We want a solar-powered weeding robot for sugar beet and lettuce growers who can no longer find people to hoe. It drives itself along the field and weeds three rows at once, also between the plants in the row. Rows are 40 to 60 cm apart. Plants are up to 10 cm across and 12 cm tall. It should do at least 0.3 m/s and work eight hours on a normal summer day. It hoes 2 cm deep, and each row has to follow hollows and ridges by itself, 7 cm from lowest to highest. At the row's end the tools must come up 10 cm. Expect rain, dust, stones, soil from firm to loose, and slopes up to 10 %. Hitting a stone may cost the grower one cheap part, not a bent tool.

It has to travel on our trailer, so no more than 2.4 m wide and 1.8 m long, and 240 kg at most. Our dealers stock the 16 x 6.50-8 chevron wheel (410 mm across, 168 wide, four M12 on a 100 mm circle, 60 mm centre hole), so drive on that one. We already charge 51.2 V packs, so stay with that voltage and keep everything under 60 V. Anyone near the robot must be able to stop it by hand, and if it dies in the field two people must be able to push it out.

We'll build about five a year. It's a premium machine: a full day's work matters more than the last bit of cost, but don't waste money. We're a small farm-machinery workshop and put everything together by hand. There's no budget for dies or moulds.

# The design

**What the field asks of it**

I plan for 215 kg, or 2,110 N. Tilled soil takes about 0.15 of that to roll (316 N), a 10 % slope takes 211 N, and six blades at an assumed 40 N take 240 N. Together that is about 770 N of pull. The other load cases are a stone on one blade and a wheel at full motor torque.

**Where the wheels can run**

A 168 mm tyre must pass between an outer row and its neighbour, with 50 mm of leaf on each side. At 400 mm rows its middle may lie 534 to 666 mm from the robot's middle; at 600 mm it must lie at 734 or more. No fixed track serves both. Sliding legs would, but they put a loose joint in the most heavily loaded part of the frame. I fix the track at 1,420 mm, which clears rows from about 425 to 575 mm, but misses both ends. For narrow rows the drive wheels, whose discs lie 44 mm inside the tyres' middles, swap sides: they then run at 710 - 2 x 44 = 622 mm, with 44 mm to spare, and the controller is set to a track of 1,244 mm. With half the robot's weight on one swapped wheel, its inner bearing carries 1,055 x 148 / 32 = 4.9 kN of the 11.2 it may, and the axle sees 1,055 N x 116 mm = 122 N m, or 46 MPa. The castors still miss the narrowest rows: at 400 mm their tyres reach 710 + 42.5 - 750 = 2.5 mm into the leaves, their forks 18.5 mm, from 108 mm above the ground, and the heads of their axle bolts 28.5 mm, from 116 mm. They clear rows from (710 + 68.5 + 50) / 2 = 414 mm to 710 - 78 - 50 = 582 mm, where their axles' lock nuts meet the leaves. For all rows they must be settable 29 mm inward and 18 mm outward, which the model lacks; what they do to the leaves until then is to be tested.

Wide rows are still missed. Blocks of 68 mm between arm and leg would put the wheels at 710 + 68 = 778 mm, also with 44 mm to spare. Their overhang, longer screws, a waist for the leg cap's 70 mm opening and longer motor leads have to be worked out before release for those rows; the model has no blocks.

Two front wheels drive and steer by their difference in speed; two castors trail 1,280 mm behind. Four driven wheels would add about 25 kg, which uses up the whole mass limit, and would scrub in turns. The tools hang between the axles.

**A day's energy on a 2.1 m roof**

At work I expect a draw of 400 W. Two 180 W panels side by side are 2,144 mm wide and should give 150 W in the mean, so the battery supplies 250 W. A 51.2 V, 50 Ah pack holds 2.56 kWh; at 80 % use that is 8.2 hours. One panel would leave 6.3 hours. A second pack would add 27 kg and break the mass limit.

**A frame that stays under 240 kg**

The frame is welded 6061 tube: 50 x 50 x 4 side beams and leg arms, 40 x 50 x 3 cross tubes. It holds about 17 kg of tube; the same sections in steel would add 32 kg and bring the robot to 247 kg. With half the robot's weight at mid-span, a side beam sees 1,055 N x 1,280 mm / 4 = 338 N m, under 45 MPa even through its rail bolt holes. Beside a weld 6061-T6 yields at about 115 MPa; bumps and weld fatigue are still to be worked out. Legs and roof bolt on to holes drilled after welding, so distortion doesn't reach them.

**Torque at the wheel without hitting the crop**

A pull of 800 N needs 82 N m at each wheel. A 60 mm planetary gearmotor gives 0.64 N m x 80 x 0.8 = 41 N m, so it can't sit straight on the axle. It lies above the tyre, with 11.5 mm between them, and an 08B chain from 11 to 23 teeth doubles its torque. At 3,000 rpm the robot does 0.385 m/s.

The leg ends 143 mm above the ground, so the next row passes under it. That limits the large sprocket: with 23 teeth the chain clears the bottom wall by 4.5 mm, with 25 by only 0.4 mm. The motor plate slides 6.5 mm up to tighten the chain.

At the peak of 130 N m the chain pulls 130 / 0.0466 = 2.8 kN. The outer 6206 bearing then carries 2.8 x 88 / 32 = 7.7 kN, against a static rating of 11.2 kN. On the motor's shaft that is close to the 3 kN its bearings allow, and without the current limit its 70 N m peak would give 3.1 kN; the maker must confirm the load 32 mm from the flange. The castors use the same barrel, bearings and seal.

**Three rows, set by hand**

Each row has a module on two slotted 40 x 80 rails. It slides on acetal shoes and is clamped by two star knobs behind the rear hatch. Locked slot nuts end the outer modules' travel at 400 and 600 mm.

**Keeping the blades level while they float**

A single arm 240 mm long would tip the blades 14 degrees in a 60 mm hollow. Four links of that length form a parallelogram instead, and lie level at work so that soil drag doesn't lift the head. The lower links are 20 mm thick, with two bushes in each eye, because the single depth wheel pushes up 156 mm off the middle.

The actuator acts 144 mm along the lower links. Its 1,000 N at 15 mm/s becomes 600 N at 25 mm/s at the head; a whole module weighs about 170 N. Its top pin floats 50 mm in slots, which is 83 mm at the tool. Two springs pull the pin down with up to 97 N each and add up to 2 x 97 x 0.6 = 116 N to the head's weight in hard soil.

**Opening round a plant**

Two flat blades nearly meet in the row and part at each plant. Pneumatic cylinders would need a compressor and its power, so each blade has a 100 W servo with a 22 mm crank and a short link. The crank's 92 degrees swing the arm 23 degrees, and the gap grows from 8 to about 136 mm. At mid-stroke 2.9 N m on the crank gives 2.9 / 0.022 x 0.08 = 10.5 N m on the arm. I expect 0.1 s a stroke, or 30 mm of travel at 0.3 m/s.

A brass M4 bolt holds each shank 30 mm below its pivot. It shears at about 2 kN, which is 2,000 x 30 / 165 = 364 N at the blade, and the shank swings back. That bolt is the cheap part.

**Making five a year**

Tube and bar are sawn, sheet and plate laser-cut, and bearing parts turned. The leg case, tool bar and swing arms are milled from solid. Flat skins need only a laser file. Crank guards and most electrical boxes are sintered in PA12, which gives bosses and thin walls without a mould. Blades are ground from 450 HB wear plate. Motors, actuators, wheels, panels, battery, cameras and antennas are bought.

**Wiring and stopping**

Battery and electrics stand behind the nose panels. Six stop buttons in series drop the contactor; drive power goes and the spring brakes close. The two at the front are boxed and sit on the antenna brackets, because the body's front corners lie 205 + 242 = 447 mm behind the tyres' front, across the wheels and under the roof. Their leads plug in and pull out of open clips, so that the roof still comes off. Each module has one plugged supply lead with a loop for row setting, and its servo leads hang in bows for the lift. Motor leads run in clips under the side beams.

**Building and servicing**

The frame is welded and drilled; then come rails, legs, castors and the electrical bay. Modules are built on the bench and lowered on to their shoes. Skins and roof close the robot. Four screws and the leads' plugs free the roof; the battery can't come out without that, so it is charged in place.

**Check against the brief**

- Rows 40 to 60 cm: missed at both ends. The tools reach 400 to 600 mm, the drive wheels clear 400 to 575 mm, with their sides swapped below 425 mm, but the castors clear only 414 to 582 mm until they are settable; what they do to the leaves beyond that is to be tested.
- Between the rows: missed. Each pair of blades cuts 2 x 127 = 254 mm, which leaves 146 to 346 mm unhoed. The modules need fixed side blades. At the same drag per width these add about 140 to 340 N, too much for the 800 N on a 10 % slope and for eight hours on the battery; their width, the drive and the battery have to be worked out together before release.
- Plants 10 cm across, 12 cm tall: met, with a 136 mm gap, about 155 mm under the crank guard at full depth and 143 mm under the legs on firm ground; where the tyres sink in, the legs' clearance is to be tested.
- 0.3 m/s: met for the drive at 0.385 m/s; blade timing to be tested.
- Eight hours: 8.2 calculated without side blades, to be tested; about five in the dark.
- Depth 2 cm: just missed at the blades' inner ends. At the lowest setting the tilted blades run 24 mm deep at their points and 19.9 mm at their inner ends, before tolerances; the wheel stem needs a longer slot. Following 7 cm: met, 83 mm. Lift 10 cm: met, 150 mm.
- Slope and soil, without side blades: 800 N on firm ground covers the estimate by only about 30 N, so that is to be tested. On loose soil the tyres grip only about 550 N, so the full case is missed; depth or slope must come down. Four driven wheels would use up the mass limit, so before any work there I ask the buyer: may loose slopes be hoed downhill only, at 316 + 240 - 211 = 345 N? The climb back with the tools up, at 316 + 211 = 527 N, is on the limit and to be tested. Level loose ground, at 556 N, is just over it: more weight must go on the drive wheels, and that is to be tested too.
- Stones: shear load to be tested.
- Rain and dust: the electrical boxes have gaskets; to be tested.
- Driving itself: cameras and satellite antennas are fitted; steering along the rows is to be tested.
- No dies or moulds: met.
- Width 2.4 m: met, 2,144 mm. Length 1.8 m: met, 1,615 mm. Mass 240 kg: 215 kg estimated without the parts still to be added, to be weighed.
- Dealer's wheel: met, four M12 on 100 mm and a 59.9 mm pilot. Under 60 V: met on charge, 58 V. Pushed above about 0.385 x 60 / 48 = 0.48 m/s with the battery cut off, the motors can generate more; the drives' rail needs a voltage clamp.
- Stopping by hand: met at the sides, rear and front corners. The front buttons are 789 mm up, outside the wheels and only 205 - 81 = 124 mm behind the tyres' front. Stopping for someone who doesn't reach a button is missed: a pressure-sensitive bumper ahead of the wheels must join the stop loop before any robot is released. The model doesn't have it; 1,800 - 1,615 = 185 mm is left for it, its carrier has to be worked out, and its stopping distance is to be tested.
- Pushing it out: each brake has a hand release; the effort is to be tested.
- Cost: not costed.

Two more weak spots. The castor arms are rigid, so a high ridge under one can unload a drive wheel; they need a rocking beam, unless a sum shows that the frame twists enough. Play in the links may leave the blades 4 to 5 mm off their place, and no calibration takes that up: of the (136 - 100) / 2 = 18 mm on each side of the largest plant, 13 mm is left for steering, which is to be tested.

design.py (build123d, millimetres) builds the pieces and their assembly, and ends with product, the parts list, where each made piece names the folder of its shop programs. Its other words: bodies: what moves as one, the first standing still; joins: how the copies of a body hold; joints: a tree, each at 0 in the pose drawn; stops: copies that meet at the end of a range; loops: pins that close a linkage; couples: gears, screws, belts and cables; rolls: how it runs on the floor; springs: their two ends; cables: drawn only; order: each copy with the way it comes from, and how far; show: about six seconds of the product at work; along: threaded on before the wire is fixed; digs: goes into the ground; yearly: how many are made in a year; spec: the ratings, loads, sizes and flows of such a product; drives: what moves each axis; tools: tool points with their payload. Part 1 of 5:

FILE: design.py
"""Solar weeding robot for three rows: two driven front wheels, two castors, three camera-guided hoe modules."""
import math
from contextlib import contextmanager
from functools import cache

from build123d import *


# x runs to the right, y to the rear and z up, from the ground under the middle of the drive axle.
X, Y, Z = Vector(1, 0, 0), Vector(0, 1, 0), Vector(0, 0, 1)
SIDES = (-1, 1)

# ---------------------------------------------------------------- frame
TRACK = 1420
BEAM, BEAM_WALL = 50, 4  # square tube of side beams, leg arms, rear arms and antenna brackets
BEAM_X, BEAM_Z = TRACK / 2, 519
BEAM_TOP, BEAM_UNDER = BEAM_Z + BEAM / 2, BEAM_Z - BEAM / 2
TUBE, TUBE_H, TUBE_WALL = 40, 50, 3  # cross tubes and rails; the posts are TUBE square
TUBE_R = 2  # corner radius of all tubes
FRONT_Y, REAR_Y = 222, 1004  # middles of the two cross frames
NOSE_X = 672  # half the nose
POST_X = NOSE_X - TUBE / 2
FRONT_BEAM_Z, TOP_RAIL_Z = 355, 743
POST_TOP, FRAME_TOP = TOP_RAIL_Z - TUBE_H / 2, TOP_RAIL_Z + TUBE_H / 2
TRAY_Z = FRONT_BEAM_Z + TUBE_H / 2
ARM_IN = 636  # inner end of a leg arm
GUSSET_T, GUSSET_OUT, GUSSET_LAP, GUSSET_TAIL = 4, 752, 4, 100
PAD_T, PAD_W, PAD_H = 12, 108, 58  # leg pad, under the cap
PAD_BOLTS = [(y, z) for y in (-42, 42) for z in (-15, 15)]
PAD_DOWELS = [(-42, 0), (42, 0)]
KNEE_Y, REAR_SLOPE = 1045, 60  # where and how steeply the rear arms leave the side beams
FOOT_T, FOOT_W, FOOT_AHEAD = 12, 96, 108  # castor plate

# ---------------------------------------------------------------- skins
SKIN, SKIN_R = 2, 2  # sheet and its inside bend radius
BODY_X, BODY_UNDER, BODY_TOP = 795, 513, 766
NOTCH_X, NOTCH_Z = 749, 562  # opening for the side beam in a corner sheet
VENTS, VENT_Z, VENT_L, VENT_W = (690, 727, 764), 704, 14, 4
WHITE_UNDER, WHITE_TAB_X, WHITE_TOP = 530, 635, 756
NOSE_STRIP_UNDER, NOSE_SCREW = 685, (230, 697)  # bare strip over the white panels
GREY_UNDER, SEAM_X, SEAM = 360, 215, 1
GREY_INSET, GREY_LOW_Z = 30, 370
GREY_SCREWS = [s * x for s in SIDES for x in (SEAM_X - GREY_INSET, SEAM_X + GREY_INSET, NOSE_X - GREY_INSET)]
REAR_SCREWS = [x for x in GREY_SCREWS if abs(x) > SEAM_X]
POST_SCREWS = (580, NOSE_SCREW[1])
WHITE_SCREWS, CORNER_SCREW = (-600, -200, 200, 600), 770  # along the top rails
EDGE_X, EDGE_SCREWS, EDGE_FLANGE = 781, (526, 603, 676), 26  # screws and flanges of the side skins
SIDE_FROM, SIDE_TO = FRONT_Y + TUBE / 2 + SKIN, REAR_Y + TUBE / 2
SIDE_Y, SIDE_L = (SIDE_FROM + SIDE_TO) / 2, SIDE_TO - SIDE_FROM
SIDE_TOP = POST_TOP - 2
HOOD_D, HOOD_H = 38, 106
HOOD_Z = SIDE_TOP - HOOD_H / 2
STOP_HOLE, STOP_WINDOW = 22.3, 70  # 22 mm panel hole to IEC 60947-5-1
REAR_UNDER, HATCH_SCREWS = 505, (-420, 420)
CORNER_IN = NOSE_X - TUBE  # inner edge of the corner sheets
REAR_LOW_SCREWS = (GREY_INSET - NOSE_X, *HATCH_SCREWS, NOSE_X - GREY_INSET)
REAR_STOP = (735, 685)  # a stop button in each rear corner, clear of the roof
SKIRT_UNDER, SKIRT_TOP, SKIRT_L, SKIRT_SCREWS = 380, 538, 740, (-310, 0, 310)

# ---------------------------------------------------------------- roof
ROOF_RAIL_X, ROOF_RAIL_H, ROOF_RAIL_FROM = 867, 30, -40
ROOF_Z = FRAME_TOP + ROOF_RAIL_H
SOLAR_W, SOLAR_L, SOLAR_H, SOLAR_GAP = 1070, 1030, 35, 4
SOLAR_X = (SOLAR_W + SOLAR_GAP) / 2
SOLAR_LIP, SOLAR_FLANGE = 10, 28
CELL_COLUMNS, CELL_ROWS, CELL_W, CELL_L, CELL_GAP, CELL_STRIP = 11, 3, 90.5, 155, 3.5, 40
ROOF_CROSS_Y = (65, SOLAR_L - 65)
SOLAR_END_Y = (SOLAR_FLANGE / 2, SOLAR_L - SOLAR_FLANGE / 2)  # module screws
SOLAR_IN_X = (SOLAR_GAP + SOLAR_FLANGE) / 2
ROOF_BOLT_AHEAD = 7  # of the top rails' middles
ROOF_BOLTS = (FRONT_Y - ROOF_BOLT_AHEAD, REAR_Y - ROOF_BOLT_AHEAD)
JUNCTION_X = 150
ROOF_CABLE_Y = 300  # where the antenna leads leave the roof rails
DRIP_L, DRIP, DRIP_T = 1280, 30, 3
BRACKET_FROM, BRACKET_TO = -122, -3
BRACKET_Z = FRAME_TOP - BEAM_WALL + BEAM / 2
DOME_Y, DOME_D, DOME_H, DOME_RIM, DOME_LEAD = -95, 146, 56, 38, 36
DOME_STUD = 15.875  # 5/8-11 UNC survey thread
STOP_BOX, STOP_BOX_Y, STOP_BOX_SCREWS = (72, 60, 54), -81, (-29, 29)  # front stop buttons, on the outside of the antenna brackets
TNC_THREAD, TNC_D, TNC_L, TNC_TOP, TNC_HOLE = 11.1, 14.5, 28, 16, 18  # 7/16-28 TNC plug, which reaches down through the bracket
ROD_X, ROD_Y, ROD_Z, ROD_H, TAB_T, TAB_L, TAB_W = 833, -16, 798, 186, 6, 22, 24

# ---------------------------------------------------------------- drive legs
TYRE_D, TYRE_W, BEAD_D, RIM_W = 410, 168, 203, 137  # 16 x 6.50-8
LUGS, LUG_H, LUG_W, LUG_SWEEP = 23, 14, 24, 36
AXLE_Z = TYRE_D / 2
LEG_IN, LEG_T, LEG_W, LEG_UNDER = 802, 59, 140, 143
LEG_TOP = BEAM_Z + PAD_H / 2
LEG_BEVEL, LEG_BEVEL_ANGLE = 28, 30
LEG_FLOOR, LEG_ROOM, LEG_END_WALL, LEG_ROOM_R = 12, 110, 5, 12
COVER_T, COVER_SCREW_Y, COVER_SCREWS, CAP_SCREW_Z = 3, 62.5, (165, 305, 445), 525
LEG_OUT = LEG_IN + LEG_T + COVER_T
CAP_WALL, CAP_GAP, CAP_UNDER, CAP_STEP, CAP_TOP, CAP_IN, CAP_LIP, CAP_BEVEL, CAP_RIDGE = 3, 0.4, 472, 505, 560, 745, 764, 8, 60
PLUG_D, PLUG_H = 62, 15  # hub cap
GUARD_T, GUARD_IN, GUARD_H, GUARD_UP = 3, 697, 54, 6
GUARD_SCREWS, GUARD_TAB_SCREWS, GUARD_TAB_DROP = (717, 737), (773, 786), 18
GUARD_HOLES, GUARD_HOLE_D = [(703, z) for z in (2, 9, 16)], 3
# Chain drive, ISO 606 08B-1
CHAIN_PITCH, CHAIN_LINKS, ROLLER_D, PLATE_H, CHAIN_X = 12.7, 56, 8.51, 11.81, 826
SMALL_TEETH, LARGE_TEETH, TOOTH_W, SPROCKET_L, SMALL_HUB = 11, 23, 7.2, 28, 30
CHAIN_CENTRES = 246.5
MOTOR_Z = AXLE_Z + CHAIN_CENTRES
# The gearmotor's plate slides up in slots to tighten the chain: 6.5 takes up 13, or 1.8 % of wear
MOTOR_PLATE, MOTOR_PLATE_T, SLACKEN, TIGHTEN, SHAFT_WAY = (104, 62), 8, 1.5, 6.5, 22
MOTOR_BOLTS = [(y, z) for y in (-43, 43) for z in (-18, 18)]
MOTOR_X = LEG_IN - MOTOR_PLATE_T
# Wheel gearmotor: 60 square, pilot 40, four M5 on 52, shaft 16
MOTOR_SQ, GEARBOX_L, MOTOR_L, BRAKE_L, BRAKE_D, RELEASE_H = 60, 62, 55, 32, 54, 8
MOTOR_PILOT, MOTOR_PCD, MOTOR_SHAFT, MOTOR_SHAFT_L, MOTOR_KEY_L = 40, 52, 16, 56, 28
# Bearing barrel of drive axles and kingpins, for two 6206
JOURNAL, SEAT, BEARING_W, BEARING_GAP = 30, 62, 16, 16
BARREL_D, BARREL_L, SPIGOT_D, SPIGOT_L, BARREL_PCD, BARREL_BORE, BARREL_RELIEF = 86, 84, 46, 6, 68, 40, 54
SEAT_FROM, SEAL_W, CLIP_T, GROOVE_D, GROOVE_W = 12, 7, 2, 65, 2.15  # DIN 472 groove
SEAT_TO = SEAT_FROM + 2 * BEARING_W + BEARING_GAP
COLLAR_D, SPACER_D, END_D = 40, 38, 25
MOUTH_X = LEG_IN - BARREL_L
HUB_FROM, HUB_L, HUB_D, FLANGE_D, FLANGE_T, PILOT_D, PILOT_L, WHEEL_PCD = 660, 52, 56, 126, 16, 60, 8, 100  # 4 x M12 on 100
END_GAP, END_TAP, END_WASHER_D, END_WASHER_T = 1, 26, 35, 5
SPROCKET_X = CHAIN_X - TOOTH_W / 2
AXLE_FROM, AXLE_TO = HUB_FROM + END_GAP, SPROCKET_X + SPROCKET_L - END_GAP
KEY_W, KEY_H, KEY_DEEP, HUB_KEY_L, SPROCKET_KEY_L = 8, 7, 4, 40, 25  # DIN 6885
HUB_KEY_X, SPROCKET_KEY_X = HUB_FROM + HUB_L / 2, SPROCKET_X + SPROCKET_L / 2 - END_GAP
DISC_T = 4

# ---------------------------------------------------------------- castors
KINGPIN_Y, TRAIL = 1190, 90
PNEUMATIC_WHEEL_D = 260  # diameter, inflated
PNEUMATIC_WHEEL_W = 85  # tyre width, inflated
PNEUMATIC_WHEEL_BEAD = 100  # rim diameter under the tyre's beads
PNEUMATIC_WHEEL_RW = 55  # rim width between its flanges
PNEUMATIC_WHEEL_MID = 37.5  # the tyre's middle above z = 0
PNEUMATIC_WHEEL_THICK = 7  # tyre thickness at the tread
PNEUMATIC_WHEEL_HUB = 75  # hub length over the bearings' inner rings
PNEUMATIC_WHEEL_BORE = 16  # bearings' bore, for the axle
PNEUMATIC_WHEEL_SEAT = 35  # bearings' outside diameter
PNEUMATIC_WHEEL_WIDE = 11  # width of one bearing
PNEUMATIC_WHEEL_PCD = 78  # circle of the four rim bolts
CASTOR_D, CASTOR_HUB, CASTOR_BORE = PNEUMATIC_WHEEL_D, PNEUMATIC_WHEEL_HUB, PNEUMATIC_WHEEL_BORE
FORK_T, CROWN_T, FORK_IN, FORK_TOP, FORK_AHEAD, FORK_BEHIND, FORK_END_R = 6, 10, 105, 284, 35, 45, 22
MOUTH_Z = FORK_TOP + 4
FOOT_Z = MOUTH_Z + BARREL_L
WHEEL_SPACER_D, WHEEL_SPACER_L = 25, (FORK_IN - CASTOR_HUB) / 2

# ---------------------------------------------------------------- module rails and ladders
ROW, ROW_SET = 500, 100
RAIL_Y, RAIL_W, RAIL_H, RAIL_L = (400, 960), 40, 80, 1580
SLOT_W, SLOT_LIP, SLOT_ROOM, SLOT_DEEP = 8.2, 4.3, 20, 12.2  # slot 8
RAIL_Z, RAIL_TOP = BEAM_TOP + RAIL_H / 2, BEAM_TOP + RAIL_H
LADDER_W, BAR, BAR_OVER = 335, 20, 11
STRIP_W, STRIP_T, STRIP_L, SLOT_NUT_L = 12, 5, 331, 22
SHOE_T, TONGUE_W, TONGUE_GAP = 4, 7.9, 8  # acetal shoes, whose tongues run in the slots' mouths
GUIDE_TONGUE, CLAMP_TONGUE = SLOT_LIP + 0.3, 2.8  # the front tongues keep their strip off the lips; the rear strip clamps
KNOB_D, KNOB_H, KNOB_HUB, KNOB_STUD = 32, 21, (12, 10), 35  # DIN 6336
BAR_X, LADDER_UNDER = (LADDER_W - BAR) / 2, RAIL_TOP + SHOE_T
LADDER_TOP = LADDER_UNDER + BAR
PLATE_Y, PLATE_L, PLATE_T, PLATE_SCREW = 495, 110, 8, 35
PLATE_NOTCH_W, PLATE_NOTCH = 126, 4  # in its rear edge, where the actuator's gear case swings forward as the head rises
CHEEK_IN, CHEEK_T, CHEEK_RIM = 66, 10, 14
CHEEK_X, CHEEK_OUT = CHEEK_IN + CHEEK_T / 2, CHEEK_IN + CHEEK_T
# Parallelogram: its links lie level at work, so that draft doesn't lift the head, and its pins and rods lie outside the camera's view
LINK_L, LINK_W, LINK_T, LINK_SPACING = 240, 24, 8, 90
LINK_RODS = {"Lift link": 144, "Upper link": 26}  # from the hanger's pin to the rod that ties a pair
HEAD_PIN_Y, PIN_Z = 665, 355
HANGER_PIN_Y = HEAD_PIN_Y - LINK_L
LIFT_UP, LIFT_DOWN = 150, 60
PIN_D, BUSH_D, BUSH_L, BUSH_FLANGE = 10, 12, 10, 1
END_PLAY, LIFT_PLAY = 0.1, 0.3  # at each end of a bush: on a ground shoulder screw, and between cheeks that are screwed on
LIFT_LINK_T = 20  # with two bushes in each eye, the lower links hold the head upright against its one-sided depth wheel
LINK_OUT = CHEEK_IN - LIFT_PLAY - BUSH_FLANGE
LINK_IN, LIFT_LINK_IN = LINK_OUT - LINK_T, LINK_OUT - LIFT_LINK_T
SLEEVE_D = 16
PIN_HOLE, PIN_END = 10.1, CHEEK_OUT + LIFT_PLAY
FLOAT_Y, FLOAT_Z, FLOAT, FLOAT_SLOT = 578, 670, 50, 10.4
# Two springs pull the float pin down with 28 to 97 N each; the further the actuator is run out, the harder they press the head in
SPRING_WIRE, SPRING_D, SPRING_COILS, SPRING_FREE, SPRING_L, SPRING_POST = 2, 19, 24, 80, 100, (8, 20)
SPRING_HOOK = (SPRING_POST[0] + SPRING_WIRE) / 2  # from a post's middle to the wire that lies round it
SPRING_X, ANCHOR_Z = PIN_END + 1.6 + SPRING_POST[1] / 2, FLOAT_Z - SPRING_L + 2 * SPRING_HOOK
ACTUATOR_IN, ACTUATOR_STROKE, ACTUATOR_ROD, ACTUATOR_OFF, ACTUATOR_GEARS = 228, 125, 20, 36, (44, 14, 44)  # its gear case: across, from and to
CAMERA_SQ, CAMERA_L, CAMERA_SCREW, CAMERA_DROP = 44, 140, 15, 50  # it sees 28 degrees each way along the row, and 22 across
LAMP_Y, LAMP_Z, LAMP_L, LAMP_SQ, LAMP_SCREW = 456, 325, 90, 22, 30

# ---------------------------------------------------------------- tool heads
TOOL_BAR_L, TOOL_BAR_W, TOOL_BAR_H, TOOL_BAR_Y, TOOL_BAR_Z = 260, 60, 35, 670, 203
TOWER_IN, TOWER_H = 86, 80  # its raised ends, which set each pivot's bearings 65 apart
TOOL_BAR_TOP, TOWER_TOP = TOOL_BAR_Z + TOOL_BAR_H, TOOL_BAR_Z + TOWER_H
TOOL_BAR_POCKET = (110, 44, 28, 12)  # length, width, depth and corner radius
DECK_T = 6
DECK_TOP = TOOL_BAR_TOP + DECK_T
HEAD_SCREWS, HEAD_DOWEL, HEAD_DOWEL_IN = (652, 684), (5, 24), 8
HEAD_DOWEL_Y = sum(HEAD_SCREWS) / 2
PIVOT_X, PIVOT_Y, PIVOT_D, PIVOT_SEAT, PIVOT_BEARING_W, PIVOT_SPACER, PIVOT_CLEAR = 108, 680, 12, 32, 10, 10.5, 25  # 6201
PIVOT_SHOULDER, PIVOT_INNER = 120, 18.4  # the shoulder reaches through the arm, and ends 2 short, so that its nut clamps arm, spacers and inner rings
SWING_TOP, SWING_T, SWING_H, SWING_PIN, SWING_L, SWING_END, SWING_TAIL, SWING_UNDER = 197, 20, 36, 80, 100, 15, 36, 120
PIVOT_BEARINGS = (SWING_TOP + PIVOT_SPACER, TOWER_TOP - PIVOT_BEARING_W)
ARM_STOP, ARM_STOP_IN, ARM_STOP_R, ARM_STOP_ANGLES = (8, 30), 16, 30, (-1, 24)  # pins beside the arm's tail, just outside its swing of 23 degrees
CRANK_R, CRANK_T, CRANK_W, CRANK_ANGLE, BLADE_LINK_L = 22, 20, 20, 46, 78
CRANK_EAR, CRANK_SCREW, CRANK_SLIT = 16, 10, 1.5  # its clamp
CRANK_Z = SWING_TOP + BUSH_L + 2 * END_PLAY
SERVO_X = PIVOT_X - BLADE_LINK_L + CRANK_R * math.sin(math.radians(CRANK_ANGLE))
SERVO_Y = PIVOT_Y + SWING_PIN - CRANK_R * math.cos(math.radians(CRANK_ANGLE))
SERVO_SQ, SERVO_L, SERVO_PILOT, SERVO_PCD, SERVO_SHAFT, SERVO_SHAFT_L, SERVO_KEY, SERVO_KEY_L = 42, 135, 26, 34, 10, 36, 3, 16
CASE_W, CASE_L, CASE_H, CASE_Y, CASE_R, CASE_WALL, CASE_POST = 168, 78, 52, 751, 6, 3, 12  # guard round both cranks
CASE_SCREWS, CASE_NOTCH, CASE_NOTCH_Y, LINK_SLOT = [(0, -32), (0, 32)], 40, 10, 11  # from its middle; the slot passes a link but no finger
CASE_UNDER, BLADE_LINK_Z = TOOL_BAR_TOP - CASE_H, SWING_TOP + END_PLAY + BUSH_FLANGE
SHANK_T, SHANK_W, SHANK_R, SHANK_TOP, SHANK_FOOT = 8, 22, 15, 185, 60
SHANK_X, SHANK_Y = PIVOT_X + (SWING_T + SHANK_T) / 2, PIVOT_Y + SWING_L
SHANK_RAKE = 4  # it tips the blade's point down, so that the edge draws itself in and the sole runs clear
# The shank hangs on a shoulder screw; the brass bolt below shears at 2 kN, which is 360 N at the blade, and lets it swing back
SHANK_PIVOT_Z, SHEAR_ARM, SHEAR_HOLE = 165, 30, 4.1
DEPTH_SET = 25  # the slot in the wheel stem sets the blades down to this working depth
BLADE_T, BLADE_Z, BLADE_LAND, BLADE_BEVEL, BLADE_SCREWS = 4, 2.5, 0.3, 20, (-28, -48)
BLADE_EDGE = [(-118, 32), (-36, -32), (5, 0)]  # the cutting vee, from the shank's middle
BLADE_BACK = [(5, 20), (-36, 13), (-118, 46)]
DEPTH_WHEEL_D, DEPTH_WHEEL_W, DEPTH_WHEEL_HUB, DEPTH_WHEEL_Y, WHEEL_SHOULDER = 100, 34, 39.6, 652, 40
STEM_T, STEM_W, STEM_BOLTS = 6, 26, (234, 264)
WHEEL_SIDES = (1, 1, -1)  # side of the depth wheel on the left, middle and right module

# ---------------------------------------------------------------- electrics
CORE_FROM, CORE_L, CORE_H, CORE_LEDGE, CORE_WALL, CORE_R, LID_H = 653, 253, 50, 43, 3, 12, 20
CORE_LID_L = CORE_L - CORE_LEDGE
CORE_LID_SCREWS = [(x, y) for x in (-119, 119) for y in (9, CORE_LID_L - 9)]  # from the front wall
CORE_FEET = [(s * BAR_X, y) for s in SIDES for y in (30, CORE_LID_L - 30)]
CORE_BOARD, CORE_BOARD_AT, BOARD_Z, BOARD_T, BOARD_INSET = (180, 120), (42, 97), 12, 1.6, 5
CORE_GLANDS, CORE_GLAND_Z = (-100, 117), 21  # actuator and processor
CORE_FLOOR_GLANDS = [(-45, 188), (45, 188), (-105, 70)]  # two servos and the lamps
SERVO_BOW = [(0, 45), (80, 105), (60, 130)]  # corners of a servo lead's loop, behind its gland and under the box
CORE_INLET, CORE_SWITCH, CORE_LAMP = (-119, 231), (119, 231), (-88, 231)
ANGLED_PLUG = {16: (22, 32, 34), 12: (20, 26, 29)}  # by its thread: the ring's diameter, and how far up and out the lead leaves
NOSE_THREAD = (3, 12)  # where a plug's ring screws on to its socket
BOSS_D, BOSS_H, INSERT_D, INSERT_DEEP, POST_D, POST_HOLE = 16, 14, 5, 12, 8, 2.3  # in printed boxes: for M4 inserts, and for the boards' tapping screws
GPU_X, GPU_W, GPU_L, GPU_H, GPU_WALL, GPU_FLOOR, GPU_R, GPU_LID_T = 67, 172, 100, 44, 4, 8, 12, 3
GPU_LID_SCREWS = [(x, y) for x in (-76, 76) for y in (-40, 40)]
GPU_MODULE, GPU_FEET = (100, 60), [(x, y) for x in (-42, 42) for y in (-32, 12)]
GPU_MODULE_Y = -10
TRAY_T, TRAY_R, TRAY_W, TRAY_TOP, TRAY_SCREWS = 3, 3, 1248, 714, (-560, -130, 130, 560)
WALL_Y = RAIL_Y[0] - RAIL_W / 2 - TRAY_T  # face on which the electrics hang
SLOT_LOW, SLOT_HIGH = RAIL_Z - RAIL_H / 4, RAIL_Z + RAIL_H / 4
BATTERY, BATTERY_LUG_X, BATTERY_LOW_Z, BATTERY_POLES = (460, 125, 250), 245, 420, (-190, 190)
MAIN_X, MAIN_Z, MAIN_W, MAIN_H, MAIN_D, MAIN_R, MAIN_WALL, MAIN_LID_T = -445, 631, 320, 162, 82, 10, 3, 3
MAIN_BOARD, MAIN_BOARD_X, MAIN_GLAND_UP = (210, 116), -45, 21
MAIN_TOP_GLANDS = (-125, -93, -61, -29, 3, 35)  # left stop, three modules, right stop, navigation computer
MAIN_LOW_GLANDS = (-95, 42, 104, 136)  # two wheel controllers, battery minus and plus
UNITS_Z = 652  # screws of the upper units, clear of the rail behind the wall
MAIN_LID_SCREWS = [(i * (MAIN_W / 2 - MAIN_R), j * (MAIN_H / 2 - MAIN_R)) for i in (-1, 0, 1) for j in SIDES]
CONTACTOR_AT, CONTACTOR_FEET = (110, 25), 36
CONTROLLER, CONTROLLER_AT = (130, 90, 40), (490, 445)  # width, height and depth; place on the wall
CHARGER, CHARGER_AT = (130, 110, 60), (360, UNITS_Z)
COMPUTER, COMPUTER_AT = (120, 100, 45), (530, UNITS_Z)
UNIT_LUG, UNIT_LUG_T = 16, 5
TRAY_BOLT_X = 613
ISOLATOR_AT, CHARGE_AT = (350, 440), (290, 440)  # y and z on the right skirt, out of the robot's path
TIE_X, TIE_Z = range(-240, 400, 160), (668, 708)  # ties of the trunk behind the wall
LEAD_D, LEAD_Z = 8, 478  # cable of a wheel motor, and its height on the wall
P_CLIP_UP, P_CLIP_OFF, P_CLIP_T, P_CLIP_X, P_CLIP_Y = 5.5, 13, 1.6, 606, (160, 300)  # its clips on the wall and under the side beam
STOP_LEAD_D, STOP_LEAD_UP, STOP_LEAD_Z, STOP_CLIPS = 5, 5, 754, (-130, -50, 100, 240)  # cable of the stop buttons, and its clips along the side skin
# Terminals of the two boards, from the origins of their boxes
TERMINAL_UP = 5
CORE_FRONT, CORE_BACK, CORE_LEFT = 45, 149, -40
CORE_TERMINALS = {"lift": (39, CORE_FRONT), "GPU": (CORE_GLANDS[1] - 9, CORE_FRONT), "lamps": (CORE_LEFT, 70), "inlet": (CORE_LEFT, 120),
                  "left servo": (-20, CORE_BACK), "pilot lamp": (84, CORE_BACK), "right servo": (45, CORE_BACK), "switch": (105, CORE_BACK)}
MAIN_EDGE, MAIN_RIGHT = 50, 52
MAIN_TERMINALS = {**{name: (x, MAIN_EDGE) for name, x in zip(("left stop", "module 1", "module 2", "module 3", "right stop", "computer"), MAIN_TOP_GLANDS)},
                  "left wheel": (MAIN_LOW_GLANDS[0], -MAIN_EDGE), "right wheel": (MAIN_LOW_GLANDS[1] - 8, -MAIN_EDGE),
                  "minus": (MAIN_RIGHT, -30), "plus": (MAIN_RIGHT, -2), "coil": (MAIN_RIGHT, 14), "drives": (MAIN_RIGHT, 31)}

PITCH = {3: 0.5, 4: 0.7, 5: 0.8, 6: 1, 8: 1.25, 10: 1.5, 12: 1.75, 16: 2}
CLEAR = {3: 3.4, 4: 4.5, 5: 5.5, 6: 6.6, 8: 9, 10: 11, 12: 13.5, 16: 17}
RIVET_NUT = {5: (7, 9, 10.5), 8: (11, 13.4, 13)}  # hole, head, and length as set
CLINCH_HOLE, GROMMET_HOLE, KEY_HOLE, VENT_HOLE = 6.4, 10, 15, 4.2
TIGHT = 0.02  # what the seat of a bearing, a dowel or a key is under size
EDGE = 0.5  # lead-in and edge break
GASKET_T, GASKET_GAP, GASKET_STOP = 3, 2, 8  # closed-cell foam as cut, and as squeezed down to the stop rings round the screws
UP = (Align.CENTER, Align.CENTER, Align.MIN)
DOWN = (Align.CENTER, Align.CENTER, Align.MAX)


# ================================================================ features
def at(point, way=Z, across=None):
    """A place whose z points that way, and whose x across."""
    return Plane(Vector(point), x_dir=across or (Y if abs(Vector(way).X) > 0.9 else X), z_dir=way).location


def circle_of(diameter, start=45, count=4):
    return [(diameter / 2 * math.cos(a), diameter / 2 * math.sin(a)) for a in (math.radians(start + 360 * k / count) for k in range(count))]


def corners(size):
    return [(i * (size[0] / 2 - BOARD_INSET), j * (size[1] / 2 - BOARD_INSET)) for i in SIDES for j in SIDES]


def holes(points, way, d, depth, sunk=0):
    """Holes that start at the points and run that way; sunk: countersunk for that ISO 10642 screw."""
    with Locations(*[at(p, way) for p in points]):
        Cylinder(d / 2, depth, align=UP, mode=Mode.SUBTRACT)
        if sunk:
            Cone(1.12 * sunk, d / 2, 1.12 * sunk - d / 2, align=UP, mode=Mode.SUBTRACT)


def seats(points, way, d, depth):
    """Close holes, each with a lead-in."""
    holes(points, way, d, depth, sunk=(d + 2 * EDGE) / 2.24)


def slots(points, plane, width, low, high, depth):
    """Upright slots that let a bolt at each point go so far down and up."""
    with BuildSketch(plane) as shapes:
        with Locations(*[(u, v + (high - low) / 2) for u, v in points]):
            SlotCenterToCenter(low + high, width, rotation=90)
    extrude(shapes.sketch, amount=depth, mode=Mode.SUBTRACT)


def tapped(points, way, m, depth):
    """Blind threads, with the core hole two pitches deeper."""
    holes(points, way, m, depth)
    holes(points, way, round(m - PITCH[m] + 0.01, 1), depth + 2 * PITCH[m])


def nut_holes(points, way, wall, m=5):
    """For flush rivet nuts, which give a thin wall a full thread."""
    holes(points, way, RIVET_NUT[m][0], wall, sunk=RIVET_NUT[m][1] / 2.24)


def outline(points, plane=Plane.XY, radius=0):
    """A polygon; a third number in a point is that corner's own radius."""
    flat = [p[:2] for p in points]
    turning = sum(a[0] * b[1] - a[1] * b[0] for a, b in zip(flat, flat[1:] + flat[:1]))
    with BuildSketch(plane) as shape:
        Polygon(*(flat if turning > 0 else flat[::-1]), align=None)
        for p in points:
            if r := p[2] if len(p) > 2 else radius:
                fillet(shape.vertices().sort_by_distance((*p[:2], 0))[0], r)
    return shape.sketch


def mirrored(half):
    """The points of a right half, and on round the left."""
    return half + [(-p[0], *p[1:]) for p in half[::-1]]


def bent(line, thickness, radius, plane):
    """Section of a sheet that is bent square along this middle line."""
    line = [Vector(p) for p in line]
    normals = [Z.cross((b - a).normalized()) for a, b in zip(line, line[1:])]
    faces = []
    for side in SIDES:
        face = [(*tuple(line[0] + normals[0] * side * thickness / 2)[:2], 0)]
        for p, a, b in zip(line[1:], normals, normals[1:]):
            face.append((*tuple(p + (a + b) * side * thickness / 2)[:2], radius if a.cross(b).Z * side > 0 else radius + thickness))
        faces.append(face + [(*tuple(line[-1] + normals[-1] * side * thickness / 2)[:2], 0)])
    return outline(faces[0] + faces[1][::-1], plane)


def tube(width, height, wall, plane):
    with BuildSketch(plane) as section:
        RectangleRounded(width, height, TUBE_R)
        Rectangle(width - 2 * wall, height - 2 * wall, mode=Mode.SUBTRACT)
    return section.sketch


def turned(profile):
    """Half section about z, as (diameter, z)."""
    return outline([(p[0] / 2, *p[1:]) for p in profile], Plane.XZ)


def keyway(place, length, width, depth):
    with BuildSketch(Plane(place)) as slot:
        SlotOverall(length, width - TIGHT)
    extrude(slot.sketch, amount=-depth, mode=Mode.SUBTRACT)


# ================================================================ frame: welded aluminium tube
REAR_ARM_L = (BEAM_Z - FOOT_Z - FOOT_T) / math.sin(math.radians(REAR_SLOPE))
SIDE_BEAM_L = KNEE_Y - BEAM / 2
LEG_ARM_L = LEG_IN - PAD_T - ARM_IN
CROSS_TUBE_L = TRACK - BEAM
TOP_RAIL_L = 2 * ROOF_RAIL_X + TUBE
UPPER_POST_L, LOWER_POST_L = POST_TOP - BEAM_TOP, BEAM_UNDER - TRAY_Z


def make_side_beam():
    """Runs along y from the leg arm to the mitre at the knee."""
    with BuildPart() as beam:
        extrude(tube(BEAM, BEAM, BEAM_WALL, Plane.XZ), amount=-SIDE_BEAM_L - BEAM)
        split(bisect_by=Plane((0, SIDE_BEAM_L, 0), z_dir=Y.rotate(Axis.X, -REAR_SLOPE / 2)), keep=Keep.BOTTOM)
        holes([(0, y - BEAM / 2, BEAM / 2) for y in RAIL_Y], -Z, CLEAR[8], BEAM_WALL)  # the rail screws sit inside
        holes([(0, y - BEAM / 2, -BEAM / 2) for y in RAIL_Y], Z, KEY_HOLE, BEAM_WALL)
        nut_holes([(0, y - BEAM / 2, -BEAM / 2) for y in P_CLIP_Y], Z, BEAM_WALL)  # cable clips
        for s in SIDES:
            nut_holes([(s * BEAM / 2, SIDE_Y + y - BEAM / 2, 0) for y in SKIRT_SCREWS], X * -s, BEAM_WALL)  # skirt, either side
    return beam.part


def make_rear_arm():
    """Slopes from the knee to the castor plate."""
    with BuildPart() as arm:
        extrude(tube(BEAM, BEAM, BEAM_WALL, Plane.XZ.offset(BEAM)), amount=-REAR_ARM_L - 2 * BEAM)
        split(bisect_by=Plane((0, 0, 0), z_dir=Y.rotate(Axis.X, REAR_SLOPE / 2)), keep=Keep.TOP)
        split(bisect_by=Plane((0, REAR_ARM_L, 0), z_dir=Z.rotate(Axis.X, REAR_SLOPE)), keep=Keep.TOP)
    return arm.part


def make_leg_arm():
    with BuildPart() as arm:
        extrude(tube(BEAM, BEAM, BEAM_WALL, Plane.YZ), amount=LEG_ARM_L)
    return arm.part


def make_gusset():
    """Laps the tee of leg arm and side beam, above and below."""
    inner, outer, edge, tail = ARM_IN - GUSSET_LAP - BEAM_X, GUSSET_OUT - BEAM_X, BEAM / 2 + GUSSET_LAP, BEAM / 2 - GUSSET_LAP
    with BuildPart() as gusset:
        extrude(outline([(inner, -edge), (outer, -edge), (outer, edge), (tail, edge, 10), (tail, GUSSET_TAIL, 10), (-tail, GUSSET_TAIL, 10), (-tail, edge, 10), (inner, edge)], radius=3), amount=GUSSET_T / 2, both=True)
    return gusset.part


def make_leg_pad():
    with BuildPart() as pad:
        with BuildSketch(Plane.YZ):
            RectangleRounded(PAD_W, PAD_H, 4)
        extrude(amount=-PAD_T)
        holes([(0, *p) for p in PAD_BOLTS], -X, 10, PAD_T)
        holes([(0, *p) for p in PAD_DOWELS], -X, 8 - TIGHT, PAD_T)
    return pad.part


def make_castor_plate():
    with BuildPart() as plate:
        half = FOOT_W / 2
        extrude(outline(mirrored([(BEAM / 2 + 10, -FOOT_AHEAD, 6), (half, -half, 20), (half, half, 20)])), amount=FOOT_T)
        holes([(0, 0, FOOT_T)], -Z, SPIGOT_D + 0.3, FOOT_T)
        holes([(*p, FOOT_T) for p in circle_of(BARREL_PCD)], -Z, CLEAR[8], FOOT_T, sunk=8)
    return plate.part


def make_cross_tube():
    with BuildPart() as cross:
        extrude(tube(TUBE, TUBE_H, TUBE_WALL, Plane.YZ), amount=CROSS_TUBE_L / 2, both=True)
        nut_holes([(x, -TUBE / 2, 0) for x in GREY_SCREWS], Y, TUBE_WALL)
        nut_holes([(x, TUBE / 2, 0) for x in REAR_LOW_SCREWS], -Y, TUBE_WALL)  # hatch and rear corners
        holes([(0, 0, -TUBE_H / 2)], Z, VENT_HOLE, TUBE_WALL)  # weld vent and drain
    return cross.part


def make_front_beam():
    with BuildPart() as beam:
        extrude(tube(TUBE, TUBE_H, TUBE_WALL, Plane.YZ), amount=NOSE_X, both=True)
        nut_holes([(x, -TUBE / 2, GREY_LOW_Z - FRONT_BEAM_Z) for x in GREY_SCREWS], Y, TUBE_WALL)
        nut_holes([(x, 0, TUBE_H / 2) for x in TRAY_SCREWS], -Z, TUBE_WALL)  # tray
    return beam.part


def make_top_rail():
    with BuildPart() as rail:
        extrude(tube(TUBE, TUBE_H, TUBE_WALL, Plane.YZ), amount=TOP_RAIL_L / 2, both=True)
        nut_holes([(x, -TUBE / 2, 0) for x in WHITE_SCREWS], Y, TUBE_WALL)
        nut_holes([(x, TUBE / 2, 0) for x in (*HATCH_SCREWS, -CORNER_SCREW, CORNER_SCREW)], -Y, TUBE_WALL)
        holes([(s * ROOF_RAIL_X, -ROOF_BOLT_AHEAD, -TUBE_H / 2) for s in SIDES], Z, KEY_HOLE, TUBE_WALL)
        holes([(s * ROOF_RAIL_X, -ROOF_BOLT_AHEAD, TUBE_H / 2) for s in SIDES], -Z, CLEAR[8], TUBE_WALL)  # the roof screws sit inside
    return rail.part


def make_upper_post():
    with BuildPart() as post:
        extrude(tube(TUBE, TUBE, TUBE_WALL, Plane.XY), amount=UPPER_POST_L)
        for s in SIDES:
            nut_holes([(0, s * TUBE / 2, z - BEAM_TOP) for z in POST_SCREWS], Y * -s, TUBE_WALL)
        holes([(0, TUBE / 2, UPPER_POST_L / 2)], -Y, VENT_HOLE, TUBE_WALL)  # weld vent
    return post.part


def make_lower_post():
    with BuildPart() as post:
        extrude(tube(TUBE, TUBE, TUBE_WALL, Plane.XY), amount=LOWER_POST_L)
        holes([(0, TUBE / 2, LOWER_POST_L / 2)], -Y, VENT_HOLE, TUBE_WALL)  # weld vent
    return post.part


def rail_section():
    """Outline and hollows of the 40 x 80 profile with six slots 8."""
    w, h, floor = RAIL_W / 2, RAIL_H / 2, 4.8
    slot = [(SLOT_W / 2, 0), (SLOT_W / 2, SLOT_LIP), (SLOT_ROOM / 2, SLOT_LIP), (SLOT_ROOM / 2, SLOT_DEEP + floor - SLOT_ROOM / 2), (floor, SLOT_DEEP)]
    slot = [(-u, v) for u, v in slot] + slot[::-1]
    half = [(w - 2, -h), (w, 2 - h), *[(w - v, z + u) for z in (-w, w) for u, v in slot], (w, h - 2), (w - 2, h), *[(-u, h - v) for u, v in slot]]
    room = [(17.5, -7.5), (17.5, 7.5), (12, 7.5), (5, 14), (-5, 14), (-12, 7.5), (-17.5, 7.5), (-17.5, -7.5), (-12, -7.5), (-5, -14), (5, -14), (12, -7.5)]
    cells = [[(i * u, j * (v + w)) for u, v in ((12.5, 12.5), (17.5, 12.5), (17.5, 17.5), (12.5, 17.5))] for i in SIDES for j in SIDES]
    ports = [[(u, v + z) for u, v in circle_of(7, 22.5, 8)] for z in (-w, w)]
    return half + [(-u, -v) for u, v in half], [room, *cells, *ports]


def make_module_rail():
    rim, hollows = rail_section()
    with BuildPart() as rail:
        extrude(outline(rim, Plane.YZ), amount=RAIL_L / 2, both=True)
        for hollow in hollows:
            extrude(outline(hollow, Plane.YZ), amount=RAIL_L / 2, both=True, mode=Mode.SUBTRACT)
    return rail.part


# ================================================================ roof frame
ROOF_RAIL_L = SOLAR_L - ROOF_RAIL_FROM
ROOF_CROSS_L = 2 * ROOF_RAIL_X - TUBE


def module_screw_holes(points):
    """The screws sit inside the rail and are driven through its underside."""
    holes([(*p, ROOF_RAIL_H) for p in points], -Z, CLEAR[6], TUBE_WALL)
    holes([(*p, 0) for p in points], Z, 12, TUBE_WALL)


def make_roof_rail():
    with BuildPart() as rail:
        extrude(tube(TUBE, ROOF_RAIL_H, TUBE_WALL, Plane(at((0, ROOF_RAIL_FROM, ROOF_RAIL_H / 2), Y))), amount=ROOF_RAIL_L)
        module_screw_holes([(0, y) for y in SOLAR_END_Y])
        nut_holes([(0, y, 0) for y in ROOF_BOLTS], Z, TUBE_WALL, 8)
        holes([(TUBE / 2, ROOF_CABLE_Y, ROOF_RAIL_H / 2)], -X, GROMMET_HOLE, TUBE)  # antenna lead, either side
    return rail.part


def make_roof_cross_rail():
    with BuildPart() as rail:
        extrude(tube(TUBE, ROOF_RAIL_H, TUBE_WALL, Plane(at(Z * ROOF_RAIL_H / 2, X))), amount=ROOF_CROSS_L / 2, both=True)
        module_screw_holes([(s * SOLAR_IN_X, 0) for s in SIDES])
        holes([(ROOF_CROSS_L / 4, 0, 0)], Z, VENT_HOLE, TUBE_WALL)  # weld vent
    return rail.part


def make_drip_strip():
    """Flat bar under the front roof rail: it throws rain clear of the white panel's top edge."""
    with BuildPart() as strip:
        Box(DRIP_L, DRIP_T, DRIP, align=DOWN)
    return strip.part


def make_antenna_bracket():
    with BuildPart() as bracket:
        extrude(tube(BEAM, BEAM, BEAM_WALL, Plane.XZ.offset(DOME_Y - BRACKET_FROM)), amount=BRACKET_FROM - BRACKET_TO)
        holes([(0, 0, BEAM / 2)], -Z, 16.5, BEAM_WALL)
        holes([(0, 0, -BEAM / 2)], Z, 25, BEAM_WALL)  # for the antenna's screw
        holes([(0, DOME_LEAD, BEAM / 2)], -Z, TNC_HOLE, BEAM_WALL)  # for its plug
        for s in SIDES:
            nut_holes([(s * BEAM / 2, STOP_BOX_Y - DOME_Y + y, 0) for y in STOP_BOX_SCREWS], X * -s, BEAM_WALL)  # stop box, either side
    return bracket.part


def make_antenna_tab():
    edge = ROOF_RAIL_X - BEAM / 2 - ROD_X
    with BuildPart() as tab:
        extrude(outline([(edge, -TAB_W / 2, 0), (edge, TAB_W / 2, 0), (edge - TAB_L, TAB_W / 2), (edge - TAB_L, -TAB_W / 2)], radius=5), amount=-TAB_T)
        holes([(0, 0, 0)], -Z, 6.6, TAB_T)  # SMA bulkhead
    return tab.part


# ================================================================ skins: flat ones lie in xz, from y = 0 to SKIN
def skin(points, screws, datum):
    """A flat skin with its screw holes, its origin at the datum."""
    with BuildPart() as sheet:
        extrude(outline([(p[0] - datum[0], p[1] - datum[1], *p[2:]) for p in points], Plane.XZ, radius=2), amount=-SKIN)
        holes([(x - datum[0], 0, z - datum[1]) for x, z in screws], Y, CLEAR[5], SKIN)
    return sheet.part


WHITE_HOLES = [(x, TOP_RAIL_Z) for x in WHITE_SCREWS] + [(s * POST_X, z) for s in SIDES for z in POST_SCREWS]
WHITE_END = [(NOSE_X, POST_TOP - 3), (WHITE_TAB_X, POST_TOP - 3), (WHITE_TAB_X, WHITE_TOP)]
NOSE_SCREWS = [(s * NOSE_SCREW[0], NOSE_SCREW[1]) for s in SIDES]
GREY_HOLES = [(x, z) for x in GREY_SCREWS for z in (GREY_LOW_Z, BEAM_Z)]
GREY_SIDE_X = (SEAM_X + NOSE_X) / 2
EDGE_HOLES = [(EDGE_X, z) for z in EDGE_SCREWS]
CORNER_HOLES = [(CORNER_SCREW, TOP_RAIL_Z), *[(POST_X, z) for z in POST_SCREWS]]
REAR_SKIRT_HOLES = [(x, BEAM_Z) for x in REAR_SCREWS]
REAR_CORNER_HOLES = [*CORNER_HOLES, (REAR_LOW_SCREWS[-1], BEAM_Z)]
HATCH_HOLES = [(x, z) for x in HATCH_SCREWS for z in (BEAM_Z, TOP_RAIL_Z)]


def make_white_panel():
    """The middle one, between the seams."""
    half = SEAM_X - SEAM / 2
    return skin(mirrored([(half, WHITE_UNDER), (half, WHITE_TOP)]), [p for p in WHITE_HOLES if abs(p[0]) < half], (0, WHITE_UNDER))


def make_white_side_panel():
    inner = SEAM_X + SEAM / 2
    with BuildPart() as sheet:
        add(skin([(inner, WHITE_UNDER), (NOSE_X, WHITE_UNDER), *WHITE_END, (inner, WHITE_TOP)], [p for p in WHITE_HOLES if p[0] > inner], (GREY_SIDE_X, WHITE_UNDER)))
        holes([(NOSE_SCREW[0] - GREY_SIDE_X, 0, NOSE_SCREW[1] - WHITE_UNDER)], Y, CLINCH_HOLE, SKIN)
    return sheet.part


def make_nose_strip():
    """Laps the three white panels, and ties them together across the seams."""
    return skin(mirrored([(NOSE_X, NOSE_STRIP_UNDER), *WHITE_END]), [p for p in WHITE_HOLES if p[1] > NOSE_STRIP_UNDER] + NOSE_SCREWS, (0, NOSE_STRIP_UNDER))


def grey_panel(left, right, middle):
    top = WHITE_UNDER - SEAM / 2
    return skin([(left, GREY_UNDER), (right, GREY_UNDER), (right, top), (left, top)], [p for p in GREY_HOLES if left < p[0] < right], (middle, GREY_UNDER))


def make_middle_panel():
    return grey_panel(SEAM / 2 - SEAM_X, SEAM_X - SEAM / 2, 0)


def make_outer_panel():
    return grey_panel(SEAM_X + SEAM / 2, NOSE_X - SEAM / 2, GREY_SIDE_X)


def make_corner_sheet():
    with BuildPart() as sheet:
        add(skin([(CORNER_IN, NOTCH_Z), (NOTCH_X, NOTCH_Z), (NOTCH_X, BODY_UNDER), (BODY_X, BODY_UNDER), (BODY_X, BODY_TOP), (CORNER_IN, BODY_TOP)], CORNER_HOLES + EDGE_HOLES, (BODY_X, BODY_UNDER)))
        with BuildSketch(Plane.XZ):
            with Locations(*[(x - BODY_X, VENT_Z - BODY_UNDER) for x in VENTS]):
                SlotOverall(VENT_L, VENT_W)
        extrude(amount=-SKIN, mode=Mode.SUBTRACT)
    return sheet.part


def make_rear_corner():
    """With a notch for the side beam, and a stop button."""
    inner, outer, top = BEAM_X - BEAM / 2 - 8, BEAM_X + BEAM / 2 + 8, BEAM_TOP + 8
    rim = [(CORNER_IN, REAR_UNDER), (inner, REAR_UNDER), (inner, top), (outer, top), (outer, BODY_UNDER), (BODY_X, BODY_UNDER), (BODY_X, BODY_TOP), (CORNER_IN, BODY_TOP)]
    with BuildPart() as sheet:
        add(skin(rim, REAR_CORNER_HOLES + EDGE_HOLES, (BODY_X, BODY_UNDER)))
        holes([(REAR_STOP[0] - BODY_X, 0, REAR_STOP[1] - BODY_UNDER)], Y, STOP_HOLE, SKIN)
    return sheet.part


def make_rear_hatch():
    """Four thumb screws free it; behind it lie the knobs that set the rows, and each module's switch, lamp and plug."""
    return skin(mirrored([(CORNER_IN - SEAM, REAR_UNDER), (CORNER_IN - SEAM, BODY_TOP)]), HATCH_HOLES, (0, BODY_UNDER))


def make_rear_skirt():
    """Shades the cameras' view."""
    return skin(mirrored([(NOSE_X, SKIRT_UNDER, 15), (NOSE_X, SKIRT_TOP)]), REAR_SKIRT_HOLES, (0, BEAM_Z))


def make_side_skirt():
    return skin(mirrored([(SKIRT_L / 2, SKIRT_UNDER, 15), (SKIRT_L / 2, SKIRT_TOP)]), [(y, BEAM_Z) for y in SKIRT_SCREWS], (0, BEAM_Z))


def make_switch_skirt():
    """The right skirt, which carries the isolator and the charging socket."""
    with BuildPart() as sheet:
        add(make_side_skirt())
        holes([(y - SIDE_Y, 0, z - BEAM_Z) for y, z in (ISOLATOR_AT, CHARGE_AT)], Y, STOP_HOLE, SKIN)
    return sheet.part


def make_side_skin():
    """Its outer face lies in x = 0, with a flange inward at each end."""
    end, middle = (SIDE_L - SKIN) / 2, -SKIN / 2
    with BuildPart() as sheet:
        extrude(bent([(-EDGE_FLANGE, -end), (middle, -end), (middle, end), (-EDGE_FLANGE, end)], SKIN, SKIN_R, Plane.XY), amount=SIDE_TOP - BODY_UNDER)
        with Locations((middle, 0, 0)):
            Box(SKIN, SIDE_L - 2 * (TUBE + 4), BODY_TOP - BODY_UNDER, align=UP)  # rises between the top rails
        holes([(0, 0, HOOD_Z - BODY_UNDER)], -X, STOP_WINDOW, SKIN)
        holes([(EDGE_X - BODY_X, -SIDE_L / 2, z - BODY_UNDER) for z in EDGE_SCREWS], Y, CLINCH_HOLE, SIDE_L)
    return sheet.part


def make_side_hood():
    """Stiffens the side skin and carries the stop button; its corners stay open."""
    end, side, low, gap = (SIDE_L - SKIN) / 2 - SKIN - SKIN_R, (HOOD_H - SKIN) / 2, SKIN / 2, SKIN / 2 + SKIN_R + 0.5
    with BuildPart() as hood:
        for plane, wall, other in ((Plane.XZ, end, side), (Plane.YZ, side, end)):
            extrude(bent([(-wall, HOOD_D), (-wall, low), (wall, low), (wall, HOOD_D)], SKIN, SKIN_R, plane), amount=other - gap, both=True)
        holes([(0, 0, 0)], Z, STOP_HOLE, SKIN)
    return hood.part


def unit_screws(size, place):
    return [(place[0] + s * (size[0] + UNIT_LUG) / 2, place[1]) for s in SIDES]


CONTACTOR_SCREWS = [(CONTACTOR_AT[0], CONTACTOR_AT[1] + s * CONTACTOR_FEET) for s in SIDES]
WALL_UNITS = [(CONTROLLER, (-CONTROLLER_AT[0], CONTROLLER_AT[1])), (CONTROLLER, CONTROLLER_AT), (CHARGER, CHARGER_AT), (COMPUTER, COMPUTER_AT)]
WALL_CLIPS = [(s * P_CLIP_X, LEAD_Z - P_CLIP_OFF) for s in SIDES]
MAIN_LUGS = unit_screws((MAIN_W, MAIN_H), (0, UNITS_Z - MAIN_Z))
WALL_NUTS = [p for unit in WALL_UNITS for p in unit_screws(*unit)] + [(MAIN_X + x, MAIN_Z + y) for x, y in MAIN_LUGS] + WALL_CLIPS
WALL_BOLTS = [(s * x, z) for s in SIDES for x, z in ((TRAY_BOLT_X, SLOT_LOW), (BATTERY_LUG_X, SLOT_HIGH))]


def make_equipment_tray():
    """Floor and wall of the bay behind the nose, from the corner of their inner faces."""
    floor, front = TRAY_Z + TRAY_T, FRONT_Y - TUBE / 2 + 4 - WALL_Y
    with BuildPart() as tray:
        extrude(bent([(front, -TRAY_T / 2), (TRAY_T / 2, -TRAY_T / 2), (TRAY_T / 2, TRAY_TOP - floor)], TRAY_T, TRAY_R, Plane.YZ), amount=TRAY_W / 2, both=True)
        holes([(x, FRONT_Y - WALL_Y, 0) for x in TRAY_SCREWS], -Z, CLEAR[5], TRAY_T)
        holes([(x, 0, z - floor) for x, z in WALL_BOLTS + [(s * BATTERY_LUG_X, BATTERY_LOW_Z) for s in SIDES]], Y, CLEAR[8], TRAY_T)
        nut_holes([(x, 0, z - floor) for x, z in WALL_NUTS], Y, TRAY_T)
        holes([(x, 0, z - floor) for x in TIE_X for z in TIE_Z], Y, CLEAR[5], TRAY_T)
    return tray.part


# ================================================================ drive leg: x outward from its inner face, z up from the axle
LEG_BEVEL_W = LEG_BEVEL * math.tan(math.radians(LEG_BEVEL_ANGLE))
LEG_H, LEG_MID = LEG_TOP - LEG_UNDER, (LEG_TOP + LEG_UNDER) / 2 - AXLE_Z
COVER_HOLES = [(s * COVER_SCREW_Y, z - AXLE_Z) for z in (*COVER_SCREWS, CAP_SCREW_Z) for s in SIDES]

def leg_section(grow, thickness):
    half, inner = LEG_W / 2 + grow, LEG_W / 2 - LEG_BEVEL_W + grow * math.tan(math.radians(45 - LEG_BEVEL_ANGLE / 2))
    points = [(-grow, inner), (LEG_BEVEL - grow * math.tan(math.radians(LEG_BEVEL_ANGLE / 2)), half), (thickness, half)]
    return points + [(x, -y) for x, y in points[::-1]]


def make_leg_case():
    """Carries axle and gearmotor, and encloses the chain."""
    with BuildPart() as case:
        extrude(outline(leg_section(0, LEG_T), Plane.XY.offset(LEG_UNDER - AXLE_Z)), amount=LEG_H)
        with BuildSketch(Plane.YZ.offset(LEG_FLOOR)):
            with Locations((0, LEG_MID)):
                RectangleRounded(LEG_ROOM, LEG_H - 2 * LEG_END_WALL, LEG_ROOM_R)
        extrude(amount=LEG_T, mode=Mode.SUBTRACT)
        holes([(LEG_FLOOR, 0, 0)], -X, SPIGOT_D, LEG_FLOOR)
        holes([(LEG_FLOOR, *p) for p in circle_of(BARREL_PCD)], -X, CLEAR[8], LEG_FLOOR, sunk=8)
        slots([(0, CHAIN_CENTRES)], Plane.YZ, SHAFT_WAY, SLACKEN, TIGHTEN, LEG_FLOOR)
        slots([(y, CHAIN_CENTRES + z) for y, z in MOTOR_BOLTS], Plane.YZ, CLEAR[8], SLACKEN, TIGHTEN, LEG_FLOOR)
        holes([(LEG_FLOOR, y, BEAM_Z - AXLE_Z + z) for y, z in PAD_BOLTS], -X, CLEAR[10], LEG_FLOOR)
        holes([(LEG_FLOOR, y, BEAM_Z - AXLE_Z + z) for y, z in PAD_DOWELS], -X, 8.1, LEG_FLOOR)
        tapped([(LEG_T, *p) for p in COVER_HOLES], -X, 4, 12)
    return case.part


def make_leg_cover():
    with BuildPart() as cover:
        with BuildSketch(Plane.YZ):
            with Locations((0, LEG_MID)):
                RectangleRounded(LEG_W, LEG_H, 2)
        extrude(amount=COVER_T)
        holes([(0, 0, 0)], X, SPIGOT_D + 0.3, COVER_T)  # reaches the axle's end screw
        holes([(0, *p) for p in COVER_HOLES], X, CLEAR[4], COVER_T)
    return cover.part


def cap_form(inset):
    """The cap's outside, or with its wall as inset, the room in it; z from its lower edge."""
    grow, top = CAP_GAP + CAP_WALL - inset, CAP_TOP - CAP_UNDER - inset
    step, out, half = CAP_STEP - CAP_UNDER, LEG_OUT - LEG_IN + CAP_WALL - inset, LEG_W / 2 + grow
    inner, bevel = CAP_IN - LEG_IN + inset, CAP_BEVEL - 0.6 * inset
    with BuildPart() as form:
        extrude(outline(leg_section(grow, out)), amount=top)
        extrude(outline([(inner, step + inset), (-CAP_GAP - CAP_WALL - inset / 2, step + inset), (LEG_BEVEL, step + LEG_BEVEL + 6 + 1.5 * inset), (LEG_BEVEL, top), (inner, top)], Plane.XZ), amount=half, both=True)
        extrude(outline([(CAP_LIP - LEG_IN + inset, 0), (8, 0), (8, top), (inner, top), (inner, step)], Plane.XZ), amount=PAD_W / 2 + 0.6 + grow, both=True)
        extrude(outline([(out, top - bevel), (out, top), (out - bevel, top)], Plane.XZ), amount=half, both=True, mode=Mode.SUBTRACT)
        for s in SIDES:
            extrude(outline([(s * half, top - CAP_BEVEL), (s * half, top), (s * CAP_RIDGE / 2, top)], Plane.YZ), amount=out, both=True, mode=Mode.SUBTRACT)
    return form.part


def make_leg_cap():
    """Sheds rain from the top of the leg and its bolted joint."""
    with BuildPart() as cap:
        add(cap_form(0))
        add(cap_form(CAP_WALL), mode=Mode.SUBTRACT)
        with Locations((CAP_IN - LEG_IN, 0, 0)):  # goes over arm, gusset and gearmotor
            Box(2 * (CAP_LIP - CAP_IN + 2 * CAP_WALL), BEAM + 2 * (GUSSET_LAP + 6), BEAM_TOP + GUSSET_T + 1 - CAP_UNDER, align=UP, mode=Mode.SUBTRACT)
        holes([(LEG_OUT - LEG_IN, s * COVER_SCREW_Y, CAP_SCREW_Z - CAP_UNDER) for s in SIDES], X, CLEAR[4], CAP_WALL)
    return cap.part


def make_motor_guard():
    """Keeps stones from the tyre off the gearmotor; from its upper screws' height, on the gearbox's flange."""
    inner, half, tab = GUARD_IN - MOTOR_X, GUARD_H / 2, GUARD_TAB_DROP
    with BuildPart() as guard:
        extrude(outline([(inner, -half), (-1, -half), (-1, 9 - tab), (-18, 9 - tab), (-32, half - 4), (inner, half - 4)], Plane.XZ, radius=3), amount=GUARD_T / 2, both=True)
        holes([(x - MOTOR_X, -GUARD_T / 2, 0) for x in GUARD_SCREWS], Y, CLEAR[6], GUARD_T)
        holes([(x - MOTOR_X, -GUARD_T / 2, -tab) for x in GUARD_TAB_SCREWS], Y, CLEAR[4], GUARD_T)
        holes([(x - MOTOR_X, -GUARD_T / 2, z) for x, z in GUARD_HOLES], Y, GUARD_HOLE_D, GUARD_T)
    return guard.part


def make_motor_plate():
    """Carries the gearmotor; four screws beside the chain clamp it to the leg. From the motor's axis on its flange."""
    with BuildPart() as plate:
        with BuildSketch(Plane.YZ):
            RectangleRounded(*MOTOR_PLATE, 4)
        extrude(amount=MOTOR_PLATE_T)
        holes([(0, 0, 0)], X, MOTOR_PILOT + 0.3, MOTOR_PLATE_T)
        holes([(MOTOR_PLATE_T, *p) for p in circle_of(MOTOR_PCD)], -X, CLEAR[5], MOTOR_PLATE_T, sunk=5)
        holes([(MOTOR_PLATE_T, *p) for p in MOTOR_BOLTS], -X, 8, MOTOR_PLATE_T)
    return plate.part


# ---------------------------------------------------------------- turned pieces, about z
BARREL_OUTSIDE = [(BARREL_D - 2, 0), (BARREL_D, 1), (BARREL_D, BARREL_L - 1), (BARREL_D - 2, BARREL_L), (SPIGOT_D - 0.04, BARREL_L), (SPIGOT_D - 0.04, BARREL_L + SPIGOT_L - EDGE), (SPIGOT_D - 0.04 - 2 * EDGE, BARREL_L + SPIGOT_L)]
BARREL_INSIDE = [(SEAT + 1, 0), (SEAT - TIGHT, 1.5), (SEAT - TIGHT, SEAT_TO), (BARREL_RELIEF, SEAT_TO), (BARREL_RELIEF, SEAT_TO + 2), (BARREL_BORE, SEAT_TO + 2), (BARREL_BORE, BARREL_L + SPIGOT_L)]
